**Product**
A pneumatic suck-back dispensing valve for glue, carried by a dispensing robot.

**Who needs it and why**
Robot builders fit one valve to each machine. Their customers lay dots and beads all day. Glue that drips or strings after a shot spoils work, and operators, not fitters, look after the valve.

**Goals**
- Stop the glue and draw the last drop back into the tip.
- Set the suck-back by hand from 0.01 to 0.035 ml and lock it, without changing the opening for flow.
- Stop the glue if the air fails.
- Show any glue leak outside before it reaches the air side.
- Let an operator change the worn shut-off seal on the robot with one hex key, leaving the setting alone.

**Limits and duty**
- At most 30 mm wide each way, without hose fittings.
- At most 190 mm long and 400 g, with tip.
- Glue up to 30 kgf/cm²; air at 4 to 7 kgf/cm².
- Up to 600 cycles a minute.
- Sideways knocks of 100 N on any knob or nut that stands out.
- Indoor factory use with epoxies, silicones and greases. Ketone and ester thinners are special orders.

**Must fit**
- Glue hose: G1/8, with the 8 mm stud of ISO 1179.
- Air: the robot has two switched lines with short M5 fittings. One or both may be used. With the power off, one line stays fed.
- Robot bracket: two M4 screws, 15 mm apart, from either side.
- Tips: Luer hubs to ISO 80369-7, held so that they cannot work loose.

**Volume and cost**
1,500 a year. A middle-priced product: cost matters, but a reliable shut-off matters more.

# The design

**What the brief asks of the valve**

The largest suck-back, 0.035 ml, is 35 mm³. The hardest moment for the air is pushing the valve fully open at 4 kgf/cm² against glue at 30 kgf/cm². The hardest moment for the spring is shutting it with no air at all.

**1. Cut off first, then keep travelling**

A needle that shuts toward the tip pushes a drop out. A plug drawn up onto a seat does suck back, but it stops at contact, so its suck-back is tied to its opening. A separate suck-back cylinder would free the two, but another 30 mm barrel and 10 mm spacer would make the valve about 209 mm long, against 190.

I use a waisted spool. Pushed down, its waist stands in the seat and glue flows. Lifted, its 3.97 mm land enters the seat, cuts off and travels on. Each millimetre draws π/4 × 3.97² = 12.4 mm³. A travel of 0.5 to 3.5 mm after cut-off gives 0.006 to 0.043 ml.

The land is 4 mm long, so it still fills the seat's lip at 3.5 mm. The opening is always 1.5 mm. That leaves over 5 mm² at the seat, more than the 4.9 mm² of the 2.5 mm bore below it.

**2. Keep glue pressure from opening the valve**

Land and shank have the same diameter, so the supply pushes equally up and down on the shut stem. With the valve open, glue also reaches the stem's end and pushes it toward shut with at most 2.94 MPa × 12.6 mm² = 37 N, taking the stem as a full 4 mm.

**3. Air both ways, with a spring for air failure**

A spring alone could do the shutting. To match the 118 N that air gives at 4 kgf/cm², though, it would leave the opening side needing 118 + 37 + 30 = 185 N. The 30 N is my estimate of seal drag. A 20 mm piston gives only 123 N. So air drives both ways, and the line that stays fed shuts the valve.

- **Spring:** 1.3 mm wire, 14 mm across, 4.5 active coils, 3.16 N/mm. It gives 49 N open, 44 N at cut-off and 33 N at the longest suck-back.
- **Bore:** opening needs 49 + 37 + 30 = 116 N. An 18 mm bore gives 100 N and fails; 20 mm gives 123 N. At 22 mm the tie-screw holes would almost break into the bore.
- **Spring stress:** 8 × 49 × 12.7 / (π × 1.3³) = 721 MPa, or about 830 MPa with curvature. At this cycle rate the wire is shot-peened.

**4. Soft lips on the stem, no rubber sliding in glue**

The seat and two packing washers are hat-shaped PTFE rings, 0.03 mm tight on the stem. An FKM O-ring and the glue press each lip inward, so it takes up its own wear. The packing housing is clamped metal on metal by a brass gland, so tightening the gland cannot crush the lips.

Above the gland a vented room bares 5.5 mm of stem, measured from the top of the body. The longest stroke is 5 mm, so no length of stem that has been in the gland reaches the air seal. Four vent mouths show a leak.

**5. A square stack that keeps its ports in line**

Screwed-together cylinder parts would stop at whatever angle the thread gives. Square blocks on spigots, drawn together by four M3 tie screws, keep both air ports and the glue inlet on one face. A 26 mm section leaves room for the screws outside the bore.

- **Glue end:** fluid body and outlet flange in stainless 303.
- **Air end:** spacer, barrel and cap in anodised 6061-T6, about 58 g together. In stainless they would add some 114 g and break the mass limit.
- **Barrel:** the spring room is 18 mm across, so the lower M5 port has a 4 mm wall to thread. The piston ring never crosses that port.

**6. Setting the suck-back by hand**

A stop screw, M8 × 0.75 in the cap, is the piston's upper stop. Four turns cover the 3 mm range. The lower stop is a polyurethane washer landing on the spacer, so the setting does not alter the opening and the seat takes no blows.

The screw goes in from inside the cap, and its collar keeps it there. An 11 mm stop nut is its knob; a 15 mm lock nut jams it on the cap.

**7. The outlet as a wearing end**

Four M4 screws hold the flange, and the flange holds the seat. With them out, the seat slides off the stem's nose. At full glue pressure the 17 mm seal recess loads each screw with 167 N.

The Luer cone is on a separate brass adapter, so a damaged cone does not cost a flange. A tip nut draws the tip's flange onto the cone and keeps it there.

**Making 1,500 a year**

At this volume moulds and castings do not pay, and every bore needs cutting anyway.

- **Square pieces:** sawn from square bar, turned from both ends and drilled; all but the spacer also get threads. Bores that take an O-ring get a lead-in.
- **Barrel:** fine-bored in one holding, so spring room and cylinder share an axis.
- **Stem:** turned, slotted, then ground in one pass, because seat and packing both seal on it.
- **PTFE rings:** turned from rod, with heel, lip and bore in one holding.
- **Piston, packing housing, stop screw and nuts:** turned stainless, passivated. The stop screw's bar is 17-4 PH, bought already age-hardened to H1150.
- **Gland, adapter, tip nut:** turned brass. The adapter starts as hexagon bar and the tip nut as knurled rod; both are plated.
- **Label:** die-cut PET film.
- **Bought:** O-rings (NBR for air, FKM for glue), sintered bronze bush, stop washer, screws and tip. The spring is coiled to drawing.

**Assembly**

1. Put the lower packing washer with its ring into the fluid body, then the housing with the second washer and both rings. Tighten the gland with a 6 mm key.
2. Fit rod seal, bush and spigot ring to the spacer. Set it on the body; add spring and barrel.
3. Put the ring on the piston and screw the stem in with threadlocker, using the slot in its nose. Add the stop washer and push the plunger in from above.
4. Fit cap ring, stop screw with its ring, lock nut, stop nut and set screw to the cap. Fit the cap and the tie screws.
5. From below, add seat and flange with their rings and the four screws, then adapter with its ring, tip and tip nut.
6. Connect the glue hose and the two air lines. The cap's port opens, the barrel's port shuts. Set and lock the suck-back, test for leaks and stick on the label.

**Check against the brief**

- **Width:** met, 26.1 mm over the label, against 30 mm.
- **Length:** met, 170.2 mm with the stop screw fully out, against 190 mm.
- **Mass:** estimated at 310 to 335 g; to be weighed. The glue cock asked for below is not in this, and the 400 g limit may leave it only 65 g.
- **Suck-back range:** met by geometry, 0.006 to 0.043 ml where 0.01 to 0.035 ml is asked, with the opening unchanged.
- **Suck-back lock:** to be tested. The lock nut is only hand-tight, and the piston strikes the stop screw up to ten times a second.
- **Opening at lowest air and highest glue pressure:** to be tested. Only 7 N is left, and it rests on the drag estimate.
- **Shut without air, or with only the opening line in use:** to be tested. At cut-off the spring has 44 N against 30 N. At the longest suck-back it has 33 N, so the last of the draw may be lost. A stronger spring would use up the opening margin, so if the draw falls short, the seals must be changed to drag less.
- **600 cycles a minute:** to be tested. A 3.5 mm stroke needs a mean 70 mm/s, the full 5 mm needs 100 mm/s. Spring life is part of this test.
- **Glue at 30 kgf/cm² and air at 7 kgf/cm²:** leak tests to be done.
- **Leak shown outside:** met by the vented room.
- **Seat change:** not met yet. One 3 mm key frees it, and air end and setting stay untouched, but the seat lies 2.5 mm deep in its bore and has nothing to grip. It must catch on the flange's spigot and come out with the flange; the catch has to be worked out and tried by an operator.
- **Glue pressure at a seat change:** not safe yet. Loosening the flange on a live line can spray glue at the operator, so the glue inlet needs a cock that shuts off the hose and vents the valve, one more fitting to buy. One still has to be found that stands 30 kgf/cm², keeps within the mass left and clears the air fittings. The model that follows still lacks this cock and the seat's catch, and is not to be released until it has both.
- **Knocks:** to be tested. The worst place is the stop screw's 3.8 mm neck: 100 N × 7 mm / 5.4 mm³ = 130 MPa, or 204 MPa if the knock catches the stud's end 4 mm above the knob, and the pull from tightening the knob comes on top. Stainless 303, with a yield of about 200 MPa, would bend there. The stop screw is therefore made of age-hardened 17-4 PH stainless, which yields above 700 MPa but costs more. That leaves 700 − 204 = 496 MPa for the pull, or 5.6 kN on the neck's 11.3 mm², far more than fingers can put on the knob. The adapter sees 44 MPa.
- **Glues:** to be tested. Plating may not reach far into the adapter's bore, so glue may touch brass; for a glue that doesn't suit brass, the adapter must be stainless. Ketones and esters need other O-rings.
- **Interfaces:** met for glue hose (G1/8 thread, full to 8.6 mm deep, for the 8 mm stud), bracket (M4 holes 15 mm apart, tapped from both sides) and air lines (M5). The barrel's port has only five threads, so it needs a short stud. Luer hubs fit: the tip nut has 6.9 mm of room for the largest, 6.73 mm. Only friction keeps the tip nut tight, so its hold on the tip is to be tested.
- **Cost:** not costed. The pieces and their assembly have to be priced at 1,500 a year before release.

A thin wall, about 0.5 mm, lies between each tie-screw head pocket and the cap's corner. I accept it to keep the section at 26 mm.

design.py (build123d, millimetres) builds the pieces and their assembly, and ends with product, the parts list, where each made piece names the folder of its shop programs. Its other words: bodies: what moves as one, the first standing still; joins: how the copies of a body hold; joints: a tree, each at 0 in the pose drawn; after: joints that move first; holds_by: the pair that keeps a setting, or hand, or load; stops: copies that meet at the end of a range; springs: their two ends; order: each copy with the way it comes from, and how far; show: about six seconds of the product at work; stands: false if it is held, hung or bolted down; mounted: what a wall, door or bench holds; part_of: the larger machine; yearly: how many are made in a year; spec: the ratings, loads, sizes and flows of such a product; drives: what moves each axis; tools: tool points with their payload.

FILE: design.py
"""Pneumatic suck-back dispensing valve, 26 mm square, with a double-acting cylinder and a closing spring.

The stem is a waisted spool. Pushed down, its waist stands in the seat and glue flows. Lifted, its land enters the seat and
cuts the glue off, then travels on and draws the last drop back, until the piston meets the stop screw.
Each piece is built along its own Z, tip end down, with the port face toward -Y.
A name that ends in _at is a station on the centre line, from the underside of the outlet flange.
"""
from math import isclose, pi, radians, tan

from build123d import *


# Threads: major diameter, pitch, tap drill
M3 = (3, 0.5, 2.5)
M4 = (4, 0.7, 3.3)
M5 = (5, 0.8, 4.2)
M8F = (8, 0.75, 7.25)
M9F = (9, 0.75, 8.25)
M12F = (12, 1, 11)
G18 = (9.73, 0.907, 8.8)  # ISO 228 G1/8

# Shop sizes
edge = 0.2  # broken edges and seams
lead = 0.3  # lead-in on spigots, bores and shaft ends
seal_lead, seal_flare = 1.2, 0.5  # lead-in of a bore that an O-ring is pushed into: its length, and how far it opens a side
pocket_lead, pocket_flare = 0.6, 0.35  # the same for a short pocket
drill_angle = 140
pilot_play = 0.05  # a spigot in its register, on diameter
run_out = 1.5  # tap drill beyond a full thread

# The stack
side = 26
corner_d = 32.5
flange_t = 6.5
body_l = 33.5
spacer_l = 10
barrel_l = 30
cap_l = 11
body_at = flange_t
spacer_at = body_at + body_l
barrel_at = spacer_at + spacer_l
cap_at = barrel_at + barrel_l
top_at = cap_at + cap_l

# O-rings: bore, cord
piston_ring = (16, 2)
rod_ring = (4, 1.5)
spigot_ring = (15.5, 1.5)
cap_ring = (17.5, 1.5)
tail_ring = (7.5, 1.5)
flange_ring = (14, 1.5)
adapter_ring = (5, 1.5)
lip_ring = (5, 1.5)
housing_ring = (8, 1)
groove_w, groove_h = 2, 1.2  # radial groove for a 1.5 cord
fine_groove_w, fine_groove_h = 1.4, 0.8  # radial groove for a 1 mm cord
face_seal_h = 1.15  # face recess for a 1.5 cord

# Outlet flange
boss_d, boss_l, boss_chamfer = 14.5, 14.5, 0.4
flange_pitch = 16.5
flange_screw_l = 8
flange_head_d, flange_head_h, flange_key = 7, 4, 3  # ISO 4762 M4
flange_hole_d, flange_cbore_d, flange_rim = 4.5, 8, 0.15
flange_spigot_l = 2.5
outlet_room_d, outlet_room_l = 5.5, 7
outlet_neck_d = 5.1
outlet_thread_l = 12.5
outlet_floor = -boss_l + outlet_thread_l + run_out

# Glue seals. The seat and both packing washers are hat-shaped PTFE rings; an O-ring and the glue press the lip onto the stem.
stem_d, stem_play = 4, 0.03
lip_bore = stem_d - 2 * stem_play  # 0.03 tight on the stem
lip_d, lip_l, heel_t = lip_ring[0], 1.9, 1.2
lip_lead, lip_lead_angle, lip_round = 0.5, 20, 0.2  # lead-in for the O-ring to ISO 3601-2, twice as long as its squeeze
lip_pocket_d, lip_pocket_h = 7.5, 2
seat_d, seat_mouth_d = 13, 5
seat_at = body_at + flange_spigot_l
cut_off_at = seat_at + heel_t

# Travel of the stem, from where its land meets the seat's lip. Each millimetre above it sucks back 0.012 ml.
opening = 1.5  # down until the stop washer lands
suck_back = 2  # up to the stop screw, as it is set
adjust = 1.5  # of the stop screw each way, for 0.5 to 3.5 mm of suck-back
stroke = opening + suck_back

# Fluid body, from its underside
flange_seal_d = flange_ring[0] + 2 * flange_ring[1]
seat_depth = flange_spigot_l + heel_t
chamber_d = 5.5
packing_d, packing_floor = 10, 18
housing_floor = packing_floor + lip_pocket_h + heel_t
register_d, register_l = 16, 2.5
gland_tap_l = 7.5
inlet_z, inlet_mouth_d = 11.5, 11
inlet_thread_l = 10  # 8.6 of full thread behind a bottoming tap's lead, for the 8 mm stud of ISO 1179
mount_z, mount_pitch = 23.5, 15
mount_thread_l = 8
flange_tap_l = 7
tie_tap_l, tie_drill_l = 5.5, 6.5

# Packing and gland. One lip lies in the body and one in the housing, which the gland clamps on its shoulder, metal on metal.
stem_hole_d = 4.5
housing_h, housing_land = 6, 0.8
housing_at = body_at + housing_floor
gland_at = housing_at + housing_h
gland_l, gland_nose_d, gland_nose_l, gland_root_d = 8.5, 9.9, 3, 10.5
gland_key, gland_key_h, gland_well_d, gland_well_h = 6, 4, 6.1, 6.5

# Cylinder. The piston runs in the bore; the spring stands in the narrower room under it, whose wall carries the air port.
bore, bore_l, spring_room_d = 20, 17, 18
spigot_l, spigot_land = 4, 1.2
tie_pitch, tie_hole_d = 18, 3.4
tie_screw_l, tie_cbore_d, tie_cbore_h = 50, 6, 5.5  # the head has 0.5 of play, the shank 0.4
tie_head_d, tie_head_h, tie_key = 5.5, 3, 2.5  # ISO 4762 M3
vent_d, vent_z = 2.5, 3.5
vent_room_h = 8  # bares 5.5 of the stem, more than the longest stroke, so that no wetted part reaches the air seal
rod_hole_d, rod_pocket_d, rod_pocket_h = 4.2, 6.5, 2.2
spring_pilot_d, spring_pilot_l = 10.5, 1.5
spacer_top = spacer_l + spigot_l + spring_pilot_l
bush_d, bush_l = 8, 4
bush_z = spacer_top - bush_l
port_mouth_d = 5.1
close_port_z = 6.5  # on the barrel
open_port_z = 6  # on the cap
port_thread_l, port_drill_l = 5.5, 7
duct_d, duct_r = 2, 7
label_l, label_w, label_t = 22, 16.5, 0.1
label_r = 0.5  # a steel rule leaves round corners

# Piston, from the end of its hub. The stem carries it clear of the bore, on a pilot and a shoulder.
piston_play, piston_h, hub_l = 0.3, 5, 9
piston_groove_d, piston_groove_w = 16.5, 2.6  # 12% squeeze
hub_pilot_l, hub_tap_l = 4, 11
pad_d, pad_bore, pad_t = 10, 3.9, 1  # stop washer, tight on the stem under the hub
piston_l = hub_l + piston_h
pad_at = spacer_at + spacer_top + stroke
piston_at = pad_at + pad_t

# Stem, from the upper edge of its land. Land and shank have one diameter, so the supply's pressure cannot open the valve.
land_l, nose_d = 4, 2.9
waist_d, waist_l = 2.5, 4.5
ramp_angle = 20  # from the axis, on the nose and at both ends of the waist
stem_thread_l, stem_neck_d, stem_neck_l = 6, 2.3, 1
slot_w, slot_h = 1, 1
ramp_l = (stem_d - stem_play - waist_d) / 2 / tan(radians(ramp_angle))
stem_end = -land_l - (stem_d - stem_play - nose_d) / 2 / tan(radians(ramp_angle))
stem_at = cut_off_at + suck_back
stem_l = piston_at + hub_pilot_l - stem_at

# Closing spring: 49 N with the valve open, 44 N at cut-off and 33 N at the longest suck-back, against about 30 N of seal drag
spring_wire, spring_d, spring_coils, spring_free = 1.3, 14, 4.5, 27
spring_at = barrel_at + spigot_l
spring_l = piston_at + hub_l - spring_at

# Adjuster. The stop screw goes into the cap from inside, so its collar keeps it there; the stop nut is its knob.
collar_d, collar_l, collar_land = 10, 8, 1
screw_neck_d, screw_neck_l = 6.8, 1.5
screw_at = piston_at + piston_l
collar_roof = screw_at + collar_l + adjust - cap_at  # on the cap
lock_nut_d, lock_nut_h, lock_nut_starts = 15, 3.5, 48
lock_hub_d, lock_hub_l = 13, 2  # bears on the cap
lock_recess_d = 12  # the stop nut lands in it at the least suck-back
stop_nut_d, stop_nut_h, stop_nut_starts = 11, 7, 36
stud_l = 11
stud_neck_d, stud_neck_l = 3.8, 4.2
set_screw_l, set_screw_key, set_screw_z = 3, 1.5, 2.4  # ISO 4026 M3
nut_chamfer = 0.4
knurl_pitch, knurl_depth = 1.7, 0.25  # diamond knurl DIN 82 RGE 1.0, pitch along the axis
lock_nut_at = top_at + lock_hub_l
stop_nut_at = lock_nut_at + lock_nut_h
screw_shoulder = stop_nut_at - screw_at
screw_l = screw_shoulder + stud_l

# Adapter, from the face that bears on the boss
adapter_af, adapter_corner_d, adapter_hex_h, adapter_turn = 12, 13.6, 5.5, 25
adapter_neck_d, adapter_neck_l, adapter_thread_l = 8.4, 1.5, 11.2
adapter_shoulder = outlet_floor + boss_l - face_seal_h
adapter_pilot_l = 2
adapter_bore, adapter_bore_l, luer_bore = 3, 21, 2.5
nose_neck_d, nose_neck_l, nose_l = 7.8, 1.2, 7
luer_d, luer_l, luer_taper = 3.96, 8.5, 0.06  # male Luer cone to ISO 80369-7, 4 across at 0.75 from its end
luer_end = -adapter_hex_h - nose_l - luer_l

# Tip nut, from its nose
tip_nut_l, tip_nut_d = 18.5, 11
tip_nut_gap = 1.2  # draw that is left for a tip with the widest Luer mouth
tip_nut_nose_d, tip_nut_cone_l, tip_nut_hole_d = 6.4, 4, 5.6
band_d, band_w, band_zs, band_chamfer = 12, 4, (6.5, 12.5), 0.3
ridge_count, ridge_depth, ridge_land = 40, 0.2, 0.2  # straight knurl
tip_nut_thread_l = 7.5
hub_room_d, hub_room_z = 6.9, 2  # takes the largest hub of ISO 80369-7, 6.73
tip_nut_shoulder = tip_nut_l - tip_nut_thread_l - run_out
tip_nut_at = -boss_l - adapter_hex_h - tip_nut_gap - tip_nut_l

# Tapered tip, from its end
tip_out, tip_end_d, tip_bore = 21.5, 1.7, 1.2
tip_step_z, tip_step_d, tip_core_d = 14, 3.3, 3.6
rib_count, rib_w, rib_d, rib_turn = 4, 0.7, 4.7, 30
tip_hub_d, tip_flange_d, tip_flange_t = 6.1, 7.8, 1  # ISO 80369-7
tip_socket_d = 4.3  # mouth of the female Luer, which the nut draws 0.04 tight
tip_hub_z, tip_wall, rib_top_d = 24, 0.5, 5.3
tip_at = tip_nut_at - tip_out
tip_l = tip_out + tip_nut_shoulder + tip_flange_t


def point(d):
    """Length of a drill's point."""
    return d / 2 / tan(radians(drill_angle / 2))


def half_section(*corners):
    """Sketch to revolve about Z, through corners given as (diameter, z)."""
    with BuildSketch(Plane.XZ) as section:
        with BuildLine():
            Polyline([(d / 2, z) for d, z in corners], close=True)
        make_face()
    return section.sketch


def square_block(length):
    """A length of the square section with turned corners and broken ends."""
    with BuildPart() as block:
        with BuildSketch():
            Rectangle(side, side)
            Circle(corner_d / 2, mode=Mode.INTERSECT)
        extrude(amount=length)
        chamfer(block.faces().filter_by(Plane.XY).edges(), edge)
    return block.part


def tapped_hole(thread, depth, drilled, mouth=None):
    """A countersunk tapped hole that runs down from z = 0 and ends in the drill's point."""
    major, _, core = thread
    mouth = mouth or major + 2 * edge
    with BuildPart() as hole:
        revolve(half_section((0, 0), (mouth, 0), (major, (major - mouth) / 2), (major, -depth), (core, -depth),
                             (core, -drilled), (0, -drilled - point(core))), Axis.Z)
    return hole.part


def port_face(z):
    return Plane((0, -side / 2, z), x_dir=(1, 0, 0), z_dir=(0, -1, 0))


def side_face(way, z):
    return Plane((way * side / 2, 0, z), x_dir=(0, 1, 0), z_dir=(way, 0, 0))


def spigot_section(into, z, way):
    """Outline of a spigot with its ring groove for a bore of that size, from a face at z, upward (1) or downward (-1)."""
    d, root = into - pilot_play, into - 2 * groove_h
    steps = [(0, 0), (d, 0), (d, spigot_land), (root, spigot_land), (root, spigot_land + groove_w),
             (d, spigot_land + groove_w), (d, spigot_l - lead), (d - 2 * lead, spigot_l), (0, spigot_l)]
    return half_section(*[(across, z + way * along) for across, along in steps])


def lip_pocket(mouth, floor):
    """Corners of the pocket for a lip and its O-ring, from the lead-in at its mouth to its floor."""
    way = 1 if floor > mouth else -1
    return [(lip_pocket_d + 2 * pocket_flare, mouth), (lip_pocket_d, mouth + way * pocket_lead), (lip_pocket_d, floor)]


def hexagon(af, corners, height):
    """A hexagon on z = 0 with turned corners, chamfered at 30 degrees on top."""
    drop = (corners - af) / 2 * tan(radians(30))
    with BuildPart() as prism:
        with BuildSketch():
            RegularPolygon(af / 2, 6, major_radius=False)
        extrude(amount=height)
        revolve(half_section((0, 0), (corners, 0), (corners, height - drop), (af, height), (0, height)), Axis.Z, mode=Mode.INTERSECT)
    return prism.part


def make_outlet_flange():
    spigot_d, top = seat_d - pilot_play, flange_t + flange_spigot_l
    floor = top - outlet_room_l
    with BuildPart() as flange:
        add(square_block(flange_t))
        # boss
        revolve(half_section((0, 0), (boss_d, 0), (boss_d, boss_chamfer - boss_l), (boss_d - 2 * boss_chamfer, -boss_l), (0, -boss_l)), Axis.Z)
        # spigot that holds the seat
        revolve(half_section((0, flange_t), (spigot_d, flange_t), (spigot_d, top - lead), (spigot_d - 2 * lead, top), (0, top)), Axis.Z)
        # outlet chamber, neck and G1/8 outlet
        revolve(half_section((0, top), (outlet_room_d, top), (outlet_room_d, floor), (outlet_neck_d, floor - point(outlet_room_d - outlet_neck_d)),
                             (outlet_neck_d, outlet_floor), (G18[2], outlet_floor), (G18[2], outlet_floor - run_out), (G18[0], outlet_floor - run_out),
                             (G18[0], edge - boss_l), (G18[0] + 2 * edge, -boss_l), (0, -boss_l)), Axis.Z, mode=Mode.SUBTRACT)
        with Locations(Plane.XY.reverse()), GridLocations(flange_pitch, flange_pitch, 2, 2):
            CounterBoreHole(flange_hole_d / 2, flange_cbore_d / 2, flange_head_h)
        chamfer(flange.edges().filter_by(GeomType.CIRCLE).filter_by_position(Axis.Z, -edge, edge)
                .filter_by(lambda rim: isclose(rim.radius, flange_cbore_d / 2)), flange_rim)
    return flange.part


def make_fluid_body():
    top, spigot_d = body_l + register_l, register_d - pilot_play
    thread_end = top - gland_tap_l
    with BuildPart() as body:
        add(square_block(body_l))
        # register for the spacer
        revolve(half_section((0, body_l), (spigot_d, body_l), (spigot_d, top - lead), (spigot_d - 2 * lead, top), (0, top)), Axis.Z)
        # seal recess, seat bore and the pocket for the seat's lip
        revolve(half_section((0, 0), (flange_seal_d, 0), (flange_seal_d, face_seal_h), (seat_d + 2 * lead, face_seal_h), (seat_d, face_seal_h + lead),
                             (seat_d, seat_depth), *lip_pocket(seat_depth, seat_depth + lip_pocket_h), (0, seat_depth + lip_pocket_h)), Axis.Z, mode=Mode.SUBTRACT)
        # gland thread, housing bore and the pocket for the lower packing
        revolve(half_section((0, top), (M12F[0] + 2 * edge, top), (M12F[0], top - edge), (M12F[0], thread_end), (M12F[2], thread_end), (M12F[2], thread_end - run_out),
                             (packing_d, thread_end - run_out - seal_lead), (packing_d, housing_floor), *lip_pocket(housing_floor, packing_floor),
                             (0, packing_floor)), Axis.Z, mode=Mode.SUBTRACT)
        # glue chamber
        Hole(chamber_d / 2)
        # glue inlet, ISO 228 G1/8, whose tap drill opens into the chamber
        with Locations(port_face(inlet_z)):
            add(tapped_hole(G18, inlet_thread_l, inlet_thread_l + run_out, inlet_mouth_d), mode=Mode.SUBTRACT)
        # M4 mounting holes, drilled through and tapped from both sides
        with Locations(side_face(1, mount_z), side_face(-1, mount_z)), GridLocations(mount_pitch, 0, 2, 1):
            add(tapped_hole(M4, mount_thread_l, side / 2), mode=Mode.SUBTRACT)
        with Locations(Plane.XY.reverse()), GridLocations(flange_pitch, flange_pitch, 2, 2):
            add(tapped_hole(M4, flange_tap_l, flange_tap_l + run_out), mode=Mode.SUBTRACT)
        with Locations((0, 0, body_l)), GridLocations(tie_pitch, tie_pitch, 2, 2):
            add(tapped_hole(M3, tie_tap_l, tie_drill_l), mode=Mode.SUBTRACT)
    return body.part


def make_spacer():
    foot, pocket = spacer_l + spigot_l, bush_z - rod_pocket_h
    with BuildPart() as spacer:
        add(square_block(spacer_l))
        revolve(spigot_section(spring_room_d, spacer_l, 1), Axis.Z)
        # pilot for the spring
        revolve(half_section((0, foot), (spring_pilot_d, foot), (spring_pilot_d, spacer_top - lead), (spring_pilot_d - 2 * lead, spacer_top), (0, spacer_top)), Axis.Z)
        # vented room over the gland, rod seal pocket and bush seat
        revolve(half_section((0, 0), (register_d + 2 * lead, 0), (register_d, lead), (register_d, vent_room_h), (rod_hole_d, vent_room_h), (rod_hole_d, pocket),
                             (rod_pocket_d, pocket), (rod_pocket_d, bush_z - pocket_lead), (rod_pocket_d + 2 * pocket_flare, bush_z), (bush_d, bush_z),
                             (bush_d, spacer_top - lead), (bush_d + 2 * lead, spacer_top), (0, spacer_top)), Axis.Z, mode=Mode.SUBTRACT)
        # vents
        with Locations(port_face(vent_z), side_face(1, vent_z)):
            Hole(vent_d / 2)
        with GridLocations(tie_pitch, tie_pitch, 2, 2):
            Hole(tie_hole_d / 2)
    return spacer.part


def make_barrel():
    step = barrel_l - bore_l
    with BuildPart() as barrel:
        add(square_block(barrel_l))
        # spring room and cylinder bore
        revolve(half_section((0, 0), (spring_room_d + 2 * seal_flare, 0), (spring_room_d, seal_lead), (spring_room_d, step - (bore - spring_room_d) / 2), (bore, step),
                             (bore, barrel_l - seal_lead), (bore + 2 * seal_flare, barrel_l), (0, barrel_l)), Axis.Z, mode=Mode.SUBTRACT)
        # closing air port, M5 through the 4 mm wall, for a fitting's short stud
        with Locations(port_face(close_port_z)):
            add(tapped_hole(M5, port_thread_l, port_drill_l, port_mouth_d), mode=Mode.SUBTRACT)
        with GridLocations(tie_pitch, tie_pitch, 2, 2):
            Hole(tie_hole_d / 2)
    return barrel.part


def make_cap():
    with BuildPart() as cap:
        add(square_block(cap_l))
        revolve(spigot_section(bore, 0, -1), Axis.Z)
        # bore for the stop screw's collar, and its thread
        revolve(half_section((0, -spigot_l), (collar_d + 2 * seal_flare, -spigot_l), (collar_d, seal_lead - spigot_l), (collar_d, collar_roof), (M8F[0], collar_roof),
                             (M8F[0], cap_l - edge), (M8F[0] + 2 * edge, cap_l), (0, cap_l)), Axis.Z, mode=Mode.SUBTRACT)
        # opening air port, M5
        with Locations(port_face(open_port_z)):
            add(tapped_hole(M5, port_thread_l, port_drill_l, port_mouth_d), mode=Mode.SUBTRACT)
        # duct from the port to the top of the piston
        with BuildSketch(Plane.XY.offset(-spigot_l)), Locations((0, -duct_r)):
            Circle(duct_d / 2)
        extrude(amount=spigot_l + open_port_z, mode=Mode.SUBTRACT)
        with Locations((0, 0, cap_l)), GridLocations(tie_pitch, tie_pitch, 2, 2):
            CounterBoreHole(tie_hole_d / 2, tie_cbore_d / 2, tie_cbore_h)
    return cap.part


def hat_ring(pocket_d, mouth_d):
    """A seal whose heel stands on z = 0 in a pocket of that size. Its bore narrows through the heel to the lip."""
    d, top = pocket_d - pilot_play, heel_t + lip_l
    end_d = lip_d - 2 * lip_lead * tan(radians(lip_lead_angle))
    with BuildPart() as ring:
        with BuildSketch(Plane.XZ) as outline:
            corners = [(mouth_d, 0), (d, 0), (d, heel_t), (lip_d, heel_t), (lip_d, top - lip_lead), (end_d, top), (lip_bore, top), (lip_bore, heel_t)]
            Polygon(*[(across / 2, z) for across, z in corners], align=None)
            # both edges of the O-ring's lead-in are rounded
            fillet(outline.vertices().filter_by(lambda corner: corner.X > (lip_bore + end_d) / 4 and corner.Y > heel_t + lip_l / 2), lip_round)
        revolve(axis=Axis.Z)
    return ring.part


def make_seat():
    return hat_ring(seat_d, seat_mouth_d)


def make_packing_washer():
    return hat_ring(lip_pocket_d, stem_hole_d)


def make_stem():
    d, neck, top = stem_d - stem_play, stem_l + stem_neck_l, stem_l + stem_thread_l
    with BuildPart() as stem:
        # nose, land, waist and shank
        revolve(half_section((0, stem_end), (nose_d, stem_end), (d, -land_l), (d, 0), (waist_d, ramp_l), (waist_d, ramp_l + waist_l),
                             (d, 2 * ramp_l + waist_l), (d, stem_l), (0, stem_l)), Axis.Z)
        # thread for the piston, with its relief
        revolve(half_section((0, stem_l), (stem_neck_d, stem_l), (stem_neck_d, neck), (M3[0], neck), (M3[0], top - lead), (M3[0] - 2 * lead, top), (0, top)), Axis.Z)
        # screwdriver slot
        with BuildSketch(Plane.XY.offset(stem_end)):
            Rectangle(stem_d, slot_w)
        extrude(amount=slot_h, mode=Mode.SUBTRACT)
    return stem.part


def make_piston():
    d, hub_d, groove = bore - piston_play, spring_pilot_d, hub_l + (piston_h - piston_groove_w) / 2
    with BuildPart() as piston:
        revolve(half_section((0, 0), (hub_d - 2 * lead, 0), (hub_d, lead), (hub_d, hub_l), (d - 2 * lead, hub_l), (d, hub_l + lead), (d, groove),
                             (piston_groove_d, groove), (piston_groove_d, groove + piston_groove_w), (d, groove + piston_groove_w),
                             (d, piston_l - lead), (d - 2 * lead, piston_l), (0, piston_l)), Axis.Z)
        # pilot bore, on whose floor the stem's shoulder is tightened
        with Locations(Plane.XY.reverse()):
            CounterSinkHole(stem_d / 2, stem_d / 2 + lead, hub_pilot_l, counter_sink_angle=90)
            add(tapped_hole(M3, hub_tap_l, hub_tap_l + run_out), mode=Mode.SUBTRACT)
    return piston.part


def make_spring():
    with BuildPart() as spring:
        with BuildSketch():
            Circle(spring_d / 2)
            Circle(spring_d / 2 - spring_wire, mode=Mode.SUBTRACT)
        extrude(amount=spring_l)
    return spring.part


def make_packing_housing():
    d, root, floor = packing_d - pilot_play, packing_d - 2 * fine_groove_h, housing_h - heel_t - lip_pocket_h
    with BuildPart() as housing:
        revolve(half_section((0, 0), (d - 2 * lead, 0), (d, lead), (d, housing_land), (root, housing_land), (root, housing_land + fine_groove_w),
                             (d, housing_land + fine_groove_w), (d, housing_h), *lip_pocket(housing_h, floor), (0, floor)), Axis.Z)
        Hole(stem_hole_d / 2)
    return housing.part


def make_gland():
    rise = (M12F[0] - gland_root_d) / 2
    with BuildPart() as gland:
        revolve(half_section((0, 0), (gland_nose_d - 2 * lead, 0), (gland_nose_d, lead), (gland_nose_d, gland_nose_l), (gland_root_d, gland_nose_l),
                             (M12F[0], gland_nose_l + rise), (M12F[0], gland_l - rise), (gland_root_d, gland_l), (0, gland_l)), Axis.Z)
        # key socket, open to the vented room and well clear of the stem
        with Locations((0, 0, gland_l)):
            CounterSinkHole(gland_well_d / 2, gland_well_d / 2 + lead, gland_well_h, counter_sink_angle=90)
        with BuildSketch(Plane.XY.offset(gland_l)):
            RegularPolygon(gland_key / 2, 6, major_radius=False)
        extrude(amount=-gland_key_h, mode=Mode.SUBTRACT)
        Hole(stem_hole_d / 2)
    return gland.part


def make_stop_screw():
    d, root, groove = collar_d - pilot_play, collar_d - 2 * groove_h, collar_l - collar_land - groove_w
    neck, stud = collar_l + screw_neck_l, screw_shoulder + stud_neck_l
    with BuildPart() as screw:
        # collar with its ring groove, and the adjusting thread
        revolve(half_section((0, 0), (d - 2 * lead, 0), (d, lead), (d, groove), (root, groove), (root, groove + groove_w), (d, groove + groove_w),
                             (d, collar_l - lead), (d - 2 * lead, collar_l), (screw_neck_d, collar_l), (screw_neck_d, neck), (M8F[0], neck),
                             (M8F[0], screw_shoulder - nut_chamfer), (M8F[0] - 2 * nut_chamfer, screw_shoulder), (0, screw_shoulder)), Axis.Z)
        # stud for the stop nut, with a neck for the set screw
        revolve(half_section((0, screw_shoulder), (stud_neck_d, screw_shoulder), (stud_neck_d, stud), (M5[0], stud),
                             (M5[0], screw_l - nut_chamfer), (M5[0] - 2 * nut_chamfer, screw_l), (0, screw_l)), Axis.Z)
    return screw.part


def knurled_disc(d, height, starts):
    """A chamfered disc whose knurl is two sets of helical grooves, one of each hand."""
    over, long = height + knurl_pitch, height + 2 * knurl_pitch
    star = [Vector(d / 2 - knurl_depth + pi * d / starts / 2 * (k % 2), 0, over).rotate(Axis.Z, 180 * k / starts) for k in range(2 * starts)]
    twist = 360 * long / (starts * knurl_pitch)
    with BuildPart() as disc:
        with BuildSketch():
            Circle(d / 2)
        extrude(amount=height)
        chamfer(disc.edges().filter_by(GeomType.CIRCLE), nut_chamfer)
        for hand in (1, -1):
            add(Solid.extrude_linear_with_rotation(Face(Wire.make_polygon(star)), (0, 0, over), (0, 0, -long), hand * twist), mode=Mode.INTERSECT)
    return disc.part


def make_stop_nut():
    with BuildPart() as nut:
        add(knurled_disc(stop_nut_d, stop_nut_h, stop_nut_starts))
        with Locations((0, 0, stop_nut_h), Plane.XY.reverse()):
            CounterSinkHole(M5[0] / 2, M5[0] / 2 + edge, counter_sink_angle=90)
        # tapped for the set screw
        with BuildSketch(Plane.XZ), Locations((0, set_screw_z)):
            Circle(M3[0] / 2)
        extrude(amount=-stop_nut_d, mode=Mode.SUBTRACT)
    return nut.part


def make_lock_nut():
    with BuildPart() as nut:
        add(knurled_disc(lock_nut_d, lock_nut_h, lock_nut_starts))
        # hub
        revolve(half_section((0, 0), (lock_hub_d, 0), (lock_hub_d, edge - lock_hub_l), (lock_hub_d - 2 * edge, -lock_hub_l), (0, -lock_hub_l)), Axis.Z)
        with Locations((0, 0, lock_nut_h)):
            Hole(lock_recess_d / 2, adjust)
        with Locations((0, 0, lock_nut_h - adjust), Plane.XY.offset(-lock_hub_l).reverse()):
            CounterSinkHole(M8F[0] / 2, M8F[0] / 2 + edge, counter_sink_angle=90)
    return nut.part


def make_adapter():
    pilot_d, top = adapter_ring[0], adapter_shoulder + adapter_pilot_l
    neck, nose = -adapter_hex_h - nose_neck_l, -adapter_hex_h - nose_l
    with BuildPart() as adapter:
        with Locations(Plane.XY.reverse()):
            add(hexagon(adapter_af, adapter_corner_d, adapter_hex_h))
        # G1/8 stud, seal shoulder and pilot
        revolve(half_section((0, 0), (adapter_neck_d, 0), (adapter_neck_d, adapter_neck_l), (G18[0], adapter_neck_l), (G18[0], adapter_thread_l - (G18[0] - adapter_neck_d) / 2),
                             (adapter_neck_d, adapter_thread_l), (adapter_neck_d, adapter_shoulder), (pilot_d, adapter_shoulder), (pilot_d, top - lead),
                             (pilot_d - 2 * lead, top), (0, top)), Axis.Z)
        # thread for the tip nut and Luer cone
        revolve(half_section((0, -adapter_hex_h), (nose_neck_d, -adapter_hex_h), (nose_neck_d, neck), (M9F[0], neck), (M9F[0], nose + (M9F[0] - nose_neck_d) / 2),
                             (nose_neck_d, nose), (luer_d + luer_taper * luer_l, nose), (luer_d + luer_taper * edge, luer_end + edge), (luer_d - 2 * edge, luer_end), (0, luer_end)), Axis.Z)
        revolve(half_section((0, top), (adapter_bore, top), (adapter_bore, top - adapter_bore_l), (0, top - adapter_bore_l - point(adapter_bore))), Axis.Z, mode=Mode.SUBTRACT)
        Hole(luer_bore / 2)
    return adapter.part


def ridged_outline():
    """Section of the straight-knurled rod that the tip nut is turned from."""
    crest, root = band_d / 2, band_d / 2 - ridge_depth
    ridge = [Vector(crest, -ridge_land / 2), Vector(crest, ridge_land / 2), Vector(root, 0).rotate(Axis.Z, 180 / ridge_count)]
    return [corner.rotate(Axis.Z, 360 * k / ridge_count) for k in range(ridge_count) for corner in ridge]


def knurled_band():
    """A length of the knurled rod with chamfered ends."""
    ends, over = band_d - 2 * band_chamfer, band_chamfer + edge
    with BuildPart() as band:
        with BuildSketch():
            Polygon(*ridged_outline(), align=None)
        extrude(amount=band_w)
        revolve(half_section((0, 0), (ends, 0), (ends + 2 * over, over), (ends + 2 * over, band_w - over), (ends, band_w), (0, band_w)), Axis.Z, mode=Mode.INTERSECT)
    return band.part


def make_tip_nut():
    thread_end = tip_nut_l - tip_nut_thread_l
    with BuildPart() as nut:
        revolve(half_section((0, 0), (tip_nut_nose_d, 0), (tip_nut_d, tip_nut_cone_l), (tip_nut_d, tip_nut_l - edge), (tip_nut_d - 2 * edge, tip_nut_l), (0, tip_nut_l)), Axis.Z)
        with Locations(*[(0, 0, z) for z in band_zs]):
            add(knurled_band())
        # room for the tip's hub, the shoulder that draws its flange onto the cone, and the thread
        revolve(half_section((0, 0), (tip_nut_hole_d, 0), (tip_nut_hole_d, hub_room_z - point(hub_room_d - tip_nut_hole_d)), (hub_room_d, hub_room_z),
                             (hub_room_d, tip_nut_shoulder), (M9F[2], tip_nut_shoulder), (M9F[2], thread_end), (M9F[0], thread_end),
                             (M9F[0], tip_nut_l - edge), (M9F[0] + 2 * edge, tip_nut_l), (0, tip_nut_l)), Axis.Z, mode=Mode.SUBTRACT)
    return nut.part


def make_label():
    with BuildPart() as label:
        with BuildSketch():
            RectangleRounded(label_l, label_w, label_r)
        extrude(amount=label_t)
    return label.part


def make_tip():
    """Bought tapered tip with a female Luer hub to ISO 80369-7."""
    flange_z = tip_l - tip_flange_t
    socket = [(tip_socket_d - luer_taper * (tip_l - z), z) for z in (tip_hub_z, tip_l)]
    with BuildPart() as tip:
        revolve(half_section((0, 0), (tip_end_d, 0), (tip_step_d, tip_step_z), (tip_core_d, tip_step_z), (rib_d, tip_hub_z), (tip_hub_d, tip_hub_z),
                             (tip_hub_d, flange_z), (tip_flange_d, flange_z), (tip_flange_d, tip_l), (0, tip_l)), Axis.Z)
        with BuildSketch(*[Plane.XZ.rotated((0, 0, k * 360 / rib_count)) for k in range(rib_count)]):
            Polygon((0, tip_step_z), (rib_d / 2 - lead, tip_step_z), (rib_d / 2, tip_step_z + lead), (rib_top_d / 2, tip_hub_z), (0, tip_hub_z), align=None)
        extrude(amount=rib_w / 2, both=True)
        revolve(half_section((0, 0), (tip_bore, 0), (tip_step_d - 2 * tip_wall, tip_step_z), *socket, (0, tip_l)), Axis.Z, mode=Mode.SUBTRACT)
    return tip.part


def make_o_ring(ring_bore, cord):
    with BuildPart() as ring:
        Torus((ring_bore + cord) / 2, cord / 2)
    return ring.part


def make_piston_ring():
    """The piston's O-ring as it sits, stretched onto its groove."""
    cord = piston_ring[1]
    return make_o_ring((bore + piston_groove_d) / 2 - cord, cord)


def plain_sleeve(d, hole, length):
    with BuildPart() as sleeve:
        with BuildSketch():
            Circle(d / 2)
            Circle(hole / 2, mode=Mode.SUBTRACT)
        extrude(amount=length)
        chamfer(sleeve.edges().filter_by(GeomType.CIRCLE), edge)
    return sleeve.part


def make_guide_bush():
    return plain_sleeve(bush_d, stem_d, bush_l)


def make_stop_washer():
    return plain_sleeve(pad_d, pad_bore, pad_t)


def make_cap_screw(thread, length, across, high, key):
    d, pitch, _ = thread
    with BuildPart() as screw:
        revolve(half_section((0, -length), (d - pitch, -length), (d, pitch / 2 - length), (d, 0), (across, 0), (across, 0.9 * high), (0.9 * across, high), (0, high)), Axis.Z)
        with BuildSketch(Plane.XY.offset(high)):
            RegularPolygon(key / 2, 6, major_radius=False)
        extrude(amount=-0.55 * high, mode=Mode.SUBTRACT)
    return screw.part


def make_set_screw():
    d, pitch, _ = M3
    with BuildPart() as screw:
        revolve(half_section((0, -set_screw_l), (d - 2 * pitch, -set_screw_l), (d, pitch - set_screw_l), (d, 0), (0, 0)), Axis.Z)
        with BuildSketch():
            RegularPolygon(set_screw_key / 2, 6, major_radius=False)
        extrude(amount=-0.4 * set_screw_l, mode=Mode.SUBTRACT)
    return screw.part


lying = Location((0, 0, side / 2), (-90, 0, 0))


def at(station, turn=0):
    return lying * Location((0, 0, station), (0, 0, turn))


def place_at(station, up=0):
    return [0, station, side / 2 + up]


if __name__ == "__main__":
    packing_tops = (housing_at, gland_at)
    washer, packing_seal = make_packing_washer(), make_o_ring(*lip_ring)
    flange_screw = make_cap_screw(M4, flange_screw_l, flange_head_d, flange_head_h, flange_key)
    tie_screw = make_cap_screw(M3, tie_screw_l, tie_head_d, tie_head_h, tie_key)
    assembly = Compound(children=[
        at(body_at) * make_fluid_body(),  # Fluid body-1
        at(0) * make_outlet_flange(),  # Outlet flange-1
        at(spacer_at) * make_spacer(),  # Spacer-1
        at(barrel_at) * make_barrel(),  # Barrel-1
        at(cap_at) * make_cap(),  # Cap-1
        at(seat_at) * make_seat(),  # Seat-1
        at(cut_off_at + lip_pocket_h / 2) * make_o_ring(*lip_ring),  # Seat O-ring-1
        at(stem_at) * make_stem(),  # Stem-1
        at(piston_at) * make_piston(),  # Piston-1
        at(spring_at) * make_spring(),  # Spring-1
        at(housing_at) * make_packing_housing(),  # Packing housing-1
        at(housing_at + housing_land + fine_groove_w / 2) * make_o_ring(*housing_ring),  # Housing O-ring-1
        *[at(top) * Rot(180, 0, 0) * washer for top in packing_tops],  # Packing washer
        *[at(top - heel_t - lip_pocket_h / 2) * packing_seal for top in packing_tops],  # Packing O-ring
        at(gland_at) * make_gland(),  # Gland-1
        at(spacer_at + bush_z) * make_guide_bush(),  # Guide bush-1
        at(spacer_at + bush_z - rod_pocket_h + rod_ring[1] / 2) * make_o_ring(*rod_ring),  # Rod O-ring-1
        at(barrel_at + spigot_land + groove_w / 2) * make_o_ring(*spigot_ring),  # Spigot O-ring-1
        at(cap_at - spigot_land - groove_w / 2) * make_o_ring(*cap_ring),  # Cap O-ring-1
        at(piston_at + hub_l + piston_h / 2) * make_piston_ring(),  # Piston O-ring-1
        at(screw_at) * make_stop_screw(),  # Stop screw-1
        at(screw_at + collar_l - collar_land - groove_w / 2) * make_o_ring(*tail_ring),  # Tail O-ring-1
        at(body_at + face_seal_h / 2) * make_o_ring(*flange_ring),  # Flange O-ring-1
        at(outlet_floor - face_seal_h / 2) * make_o_ring(*adapter_ring),  # Adapter O-ring-1
        at(pad_at) * make_stop_washer(),  # Stop washer-1
        at(stop_nut_at) * make_stop_nut(),  # Stop nut-1
        at(stop_nut_at + set_screw_z) * Location((0, stud_neck_d / 2 + set_screw_l, 0), (-90, 0, 0)) * make_set_screw(),  # Set screw-1
        at(lock_nut_at) * make_lock_nut(),  # Lock nut-1
        at(-boss_l, adapter_turn) * make_adapter(),  # Adapter-1
        at(tip_nut_at) * make_tip_nut(),  # Tip nut-1
        at(tip_at, rib_turn) * make_tip(),  # Tip-1
        *[at(flange_head_h) * place * Rot(180, 0, 0) * flange_screw for place in GridLocations(flange_pitch, flange_pitch, 2, 2)],  # Flange screw
        *[at(top_at - tie_cbore_h) * place * tie_screw for place in GridLocations(tie_pitch, tie_pitch, 2, 2)],  # Tie screw
        at(barrel_at + barrel_l / 2) * Location((side / 2, 0, 0), (0, 90, 0)) * make_label(),  # Label-1
    ])


def thread(kind, male, start, end):
    return {"male": male, "d": kind[0], "pitch": kind[1], "from": [0, 0, start], "to": [0, 0, end]}


def o_ring(size, compound):
    return {"bought": f"ORING {size[0]}x{size[1]}", "material": f"rubber {compound}", "finish": "black rubber"}


def turns(mm):
    """Degrees that the stop screw or its lock nut turns to travel so far."""
    return round(mm / M8F[1] * 360)


def push(rod_d, kgf_cm2):
    """Newtons on the side of the piston that has this rod."""
    return round(pi / 4 * (bore**2 - rod_d**2) * kgf_cm2 * 0.0981)


ORANGE = "#ff8a3c anodised aluminium"
UP, DOWN = [0, 1, 0], [0, -1, 0]  # toward the adjuster, toward the tip
glue_push = round(pi / 4 * stem_d**2 * 30 * 0.0981)  # the most newtons that glue at 30 kgf/cm2 sets against the stem while it flows
full = turns(adjust)

product = {
    "name": "Pneumatic suck-back dispensing valve",
    "yearly": 1500,
    "pieces": {
        "Fluid body": {"folder": "fluid_body", "material": "stainless steel 303", "finish": "brushed stainless steel",
                       "threads": [thread(M12F, False, body_l + register_l, body_l + register_l - gland_tap_l)]},
        "Outlet flange": {"folder": "outlet_flange", "material": "stainless steel 303", "finish": "brushed stainless steel",
                          "threads": [thread(G18, False, -boss_l, outlet_thread_l - boss_l)]},
        "Spacer": {"folder": "spacer", "material": "aluminium 6061-T6", "finish": ORANGE},
        "Barrel": {"folder": "barrel", "material": "aluminium 6061-T6", "finish": ORANGE},
        "Cap": {"folder": "cap", "material": "aluminium 6061-T6", "finish": ORANGE, "threads": [thread(M8F, False, cap_l, collar_roof)]},
        "Seat": {"folder": "seat", "material": "PTFE", "finish": "white plastic"},
        "Stem": {"folder": "stem", "material": "stainless steel 303", "finish": "stainless steel",
                 "threads": [thread(M3, True, stem_l + stem_thread_l, stem_l + stem_neck_l)]},
        "Piston": {"folder": "piston", "material": "stainless steel 303", "finish": "stainless steel", "threads": [thread(M3, False, hub_pilot_l, hub_tap_l)]},
        "Spring": {"folder": "spring", "material": "spring steel", "finish": "blackened steel"},
        "Packing housing": {"folder": "packing_housing", "material": "stainless steel 303", "finish": "stainless steel"},
        "Packing washer": {"folder": "packing_washer", "material": "PTFE", "finish": "white plastic"},
        "Gland": {"folder": "gland", "material": "brass C360", "finish": "brass", "threads": [thread(M12F, True, gland_nose_l, gland_l)]},
        "Stop screw": {"folder": "stop_screw", "material": "stainless steel 17-4 PH", "finish": "stainless steel",
                       "threads": [thread(M8F, True, screw_shoulder, collar_l + screw_neck_l), thread(M5, True, screw_l, screw_shoulder + stud_neck_l)]},
        "Stop nut": {"folder": "stop_nut", "material": "stainless steel 303", "finish": "stainless steel", "threads": [thread(M5, False, 0, stop_nut_h)]},
        "Lock nut": {"folder": "lock_nut", "material": "stainless steel 303", "finish": "stainless steel",
                     "threads": [thread(M8F, False, -lock_hub_l, lock_nut_h - adjust)]},
        "Adapter": {"folder": "adapter", "material": "brass C360", "finish": "chrome",
                    "threads": [thread(G18, True, adapter_thread_l, adapter_neck_l), thread(M9F, True, -adapter_hex_h - nose_l, -adapter_hex_h - nose_neck_l)]},
        "Tip nut": {"folder": "tip_nut", "material": "brass C360", "finish": "chrome", "threads": [thread(M9F, False, tip_nut_l, tip_nut_l - tip_nut_thread_l)]},
        "Label": {"folder": "label", "material": "PET", "finish": "#c9cacc plastic"},  # metallised film with an adhesive back
        "Tip": {"bought": "tapered dispensing tip, Luer hub, 1.2 mm bore, 32 long", "material": "PP", "finish": "#66803a plastic", "grams": 0.3},
        "Guide bush": {"bought": "sintered bronze bush 4 x 8 x 4", "material": "sintered bronze", "finish": "bronze", "grams": 1},
        "Stop washer": {"bought": "polyurethane washer 3.9 x 10 x 1", "material": "TPU", "finish": "#d8cfa8 plastic", "grams": 0.1},
        "Set screw": {"bought": f"ISO4026 M3x{set_screw_l}", "material": "stainless steel 304", "finish": "stainless steel"},
        "Flange screw": {"bought": f"ISO4762 M4x{flange_screw_l}", "material": "stainless steel 304", "finish": "stainless steel"},
        "Tie screw": {"bought": f"ISO4762 M3x{tie_screw_l}", "material": "stainless steel 304", "finish": "stainless steel"},
        "Piston O-ring": o_ring(piston_ring, "NBR"),
        "Rod O-ring": o_ring(rod_ring, "NBR"),
        "Spigot O-ring": o_ring(spigot_ring, "NBR"),
        "Cap O-ring": o_ring(cap_ring, "NBR"),
        "Tail O-ring": o_ring(tail_ring, "NBR"),
        "Packing O-ring": o_ring(lip_ring, "FKM"),
        "Housing O-ring": o_ring(housing_ring, "FKM"),
        "Seat O-ring": o_ring(lip_ring, "FKM"),
        "Flange O-ring": o_ring(flange_ring, "FKM"),
        "Adapter O-ring": o_ring(adapter_ring, "FKM"),
    },
    "bodies": {
        "housing": ["Fluid body-1"],
        "plunger": ["Stem-1", "Piston-1", "Piston O-ring-1", "Stop washer-1"],
        "stop nut": ["Stop screw-1", "Tail O-ring-1", "Stop nut-1", "Set screw-1"],
        "lock nut": ["Lock nut-1"],
    },
    "joins": [
        ["Guide bush-1", "Spacer-1", "press"],  # sold 0.02 to 0.04 over its H7 seat and drawn at the nominal size
        ["Tip-1", "Adapter-1", "press"],  # a Luer taper, which the tip nut draws tight and keeps on
        ["Stem-1", "Piston-1", "glue"],  # threadlocker on the thread and pilot
        ["Stop washer-1", "Stem-1", "press"],
        ["Label-1", "Barrel-1", "glue"],
    ],
    "joints": [
        {"name": "stroke", "type": "slide", "on": "housing", "moves": "plunger", "at": place_at(barrel_at), "axis": DOWN, "range": [-adjust, stroke],
         "after": {"setting": full}},
        # Clockwise, the stop screw pushes the piston down and lessens the suck-back.
        {"name": "setting", "type": "screw", "on": "housing", "moves": "stop nut", "at": place_at(top_at), "axis": UP, "pitch": M8F[1],
         "range": [-full, full], "after": {"lock": full, "stroke": adjust}, "holds_by": ["Lock nut-1", "Cap-1"]},
        {"name": "lock", "type": "screw", "on": "stop nut", "moves": "lock nut", "at": place_at(lock_nut_at), "axis": UP, "pitch": M8F[1],
         "range": [-full, full], "after": {"setting": full}, "holds_by": ["Lock nut-1", "Cap-1"]},
    ],
    "stops": [
        {"joint": "stroke", "at": -adjust, "between": ["Piston-1", "Stop screw-1"]},
        {"joint": "stroke", "at": stroke, "between": ["Stop washer-1", "Spacer-1"]},
        {"joint": "setting", "at": -full, "between": ["Lock nut-1", "Cap-1"]},
        {"joint": "setting", "at": full, "between": ["Stop screw-1", "Cap-1"]},
        {"joint": "lock", "at": -full, "between": ["Lock nut-1", "Cap-1"]},
        {"joint": "lock", "at": full, "between": ["Lock nut-1", "Stop nut-1"]},
    ],
    "springs": [{"copy": "Spring-1", "from": ["housing", place_at(spring_at)], "to": ["plunger", place_at(spring_at + spring_l)]}],
    # Supply: air at 4 to 7 kgf/cm2 from the host's five-port solenoid valve. The cap's port opens, the barrel's port shuts.
    # The valve has no electrics; unpowered, the solenoid feeds the barrel's port, and without any air the spring shuts the glue off.
    "drives": [{"joint": "stroke", "by": ["Barrel-1", "Piston-1"], "rated": push(stem_d, 4), "peak": push(stem_d, 7), "speed": 70}],  # 600 cycles a minute
    "tools": [{"on": "Tip-1", "at": place_at(tip_at), "payload_kg": 0}],
    "order": [
        {"put": ["Fluid body-1"]},
        {"group": "lower packing", "steps": [{"put": ["Packing washer-1"]}, {"put": ["Packing O-ring-1"], "from": DOWN, "travel": 8}]},
        {"put": ["@lower packing"], "from": UP, "travel": 25},
        {"group": "upper lip", "steps": [{"put": ["Packing washer-2"]}, {"put": ["Packing O-ring-2"], "from": DOWN, "travel": 8}]},
        {"group": "upper packing", "steps": [
            {"put": ["Packing housing-1"]},
            {"put": ["Housing O-ring-1"], "from": DOWN, "travel": 8},
            {"put": ["@upper lip"], "from": UP, "travel": 8}]},
        {"put": ["@upper packing"], "from": UP, "travel": 20},
        {"put": ["Gland-1"], "from": UP, "travel": 15},
        {"group": "rod guide", "steps": [
            {"put": ["Spacer-1"]},
            {"put": ["Rod O-ring-1"], "from": UP, "travel": 12},
            {"put": ["Guide bush-1"], "from": UP, "travel": 10},
            {"put": ["Spigot O-ring-1"], "from": UP, "travel": 10}]},
        {"put": ["@rod guide"], "from": UP, "travel": 10},
        {"put": ["Spring-1"], "from": UP, "travel": 10},
        {"put": ["Barrel-1"], "from": UP, "travel": 35},
        {"group": "plunger", "steps": [
            {"put": ["Piston-1"]},
            {"put": ["Piston O-ring-1"], "from": UP, "travel": 6},
            {"put": ["Stem-1"], "from": DOWN, "travel": 15},
            {"put": ["Stop washer-1"], "from": DOWN, "travel": 60}]},
        {"put": ["@plunger"], "from": UP, "travel": 80},
        {"group": "stop screw", "steps": [{"put": ["Stop screw-1"]}, {"put": ["Tail O-ring-1"], "from": DOWN, "travel": 10}]},
        {"group": "cap", "steps": [
            {"put": ["Cap-1"]},
            {"put": ["Cap O-ring-1"], "from": DOWN, "travel": 8},
            {"put": ["@stop screw"], "from": DOWN, "travel": 35},
            {"put": ["Lock nut-1"], "from": UP, "travel": 20},
            {"put": ["Stop nut-1"], "from": UP, "travel": 15},
            {"put": ["Set screw-1"], "from": [0, 0, -1], "travel": 8}]},
        {"put": ["@cap"], "from": UP, "travel": 15},
        {"put": [f"Tie screw-{k}" for k in (1, 2, 3, 4)], "from": UP, "travel": 75},
        # The seat slides over the stem's nose, so it is changed by the four flange screws alone.
        {"group": "seat", "steps": [{"put": ["Seat-1"]}, {"put": ["Seat O-ring-1"], "from": UP, "travel": 8}]},
        {"put": ["@seat"], "from": DOWN, "travel": 12},
        {"put": ["Flange O-ring-1"], "from": DOWN, "travel": 10},
        {"put": ["Outlet flange-1"], "from": DOWN, "travel": 15},
        {"put": [f"Flange screw-{k}" for k in (1, 2, 3, 4)], "from": DOWN, "travel": 30},
        {"group": "adapter", "steps": [{"put": ["Adapter-1"]}, {"put": ["Adapter O-ring-1"], "from": UP, "travel": 8}]},
        {"put": ["@adapter"], "from": DOWN, "travel": 20},
        {"put": ["Tip-1"], "from": DOWN, "travel": 12},
        {"put": ["Tip nut-1"], "from": DOWN, "travel": 45},
        {"put": ["Label-1"], "from": [1, 0, 0], "travel": 10},
    ],
    "show": [
        {"move": {"lock": full}, "seconds": 0.7},
        {"move": {"setting": full, "stroke": -adjust}, "seconds": 0.9},
        {"move": {"lock": -full}, "seconds": 1},
        *[{"move": {"stroke": to}, "seconds": seconds} for seconds in (0.4, 0.4, 0.9) for to in (stroke, -adjust)],
    ],
    "stands": False,
    "mounted": ["Fluid body-1"],
    "part_of": "dispensing robot",
    "spec": {
        "size": [side, screw_at + screw_l - tip_at, side],
        "grams": 310,
        "mates": [["Fluid body-1", "G1/8"], ["Fluid body-1", f"holes {mount_pitch}"], ["Barrel-1", "M5"], ["Cap-1", "M5"]],
        "work": [{"drive": "stroke", "by": "fluid", "out": "stroke", "travel": stroke + adjust, "newtons": glue_push, "rated": push(stem_d, 4)}],
        "loads": [{"in": "Fluid body-1", "bar": 30}, {"in": "Barrel-1", "bar": 7},
                  *[{"on": nut, "newtons": 100, "way": [1, 0, 0]} for nut in ("Stop nut-1", "Lock nut-1", "Tip nut-1")]],  # knocks
        "flows": [{"of": "glue", "bar": 30, "in": place_at(body_at + inlet_z, up=side / 2 - 1), "out": place_at(tip_at + 1),
                   "open": {"stroke": stroke}, "shut": {"stroke": 0}, "bore": 1}],
    },
}
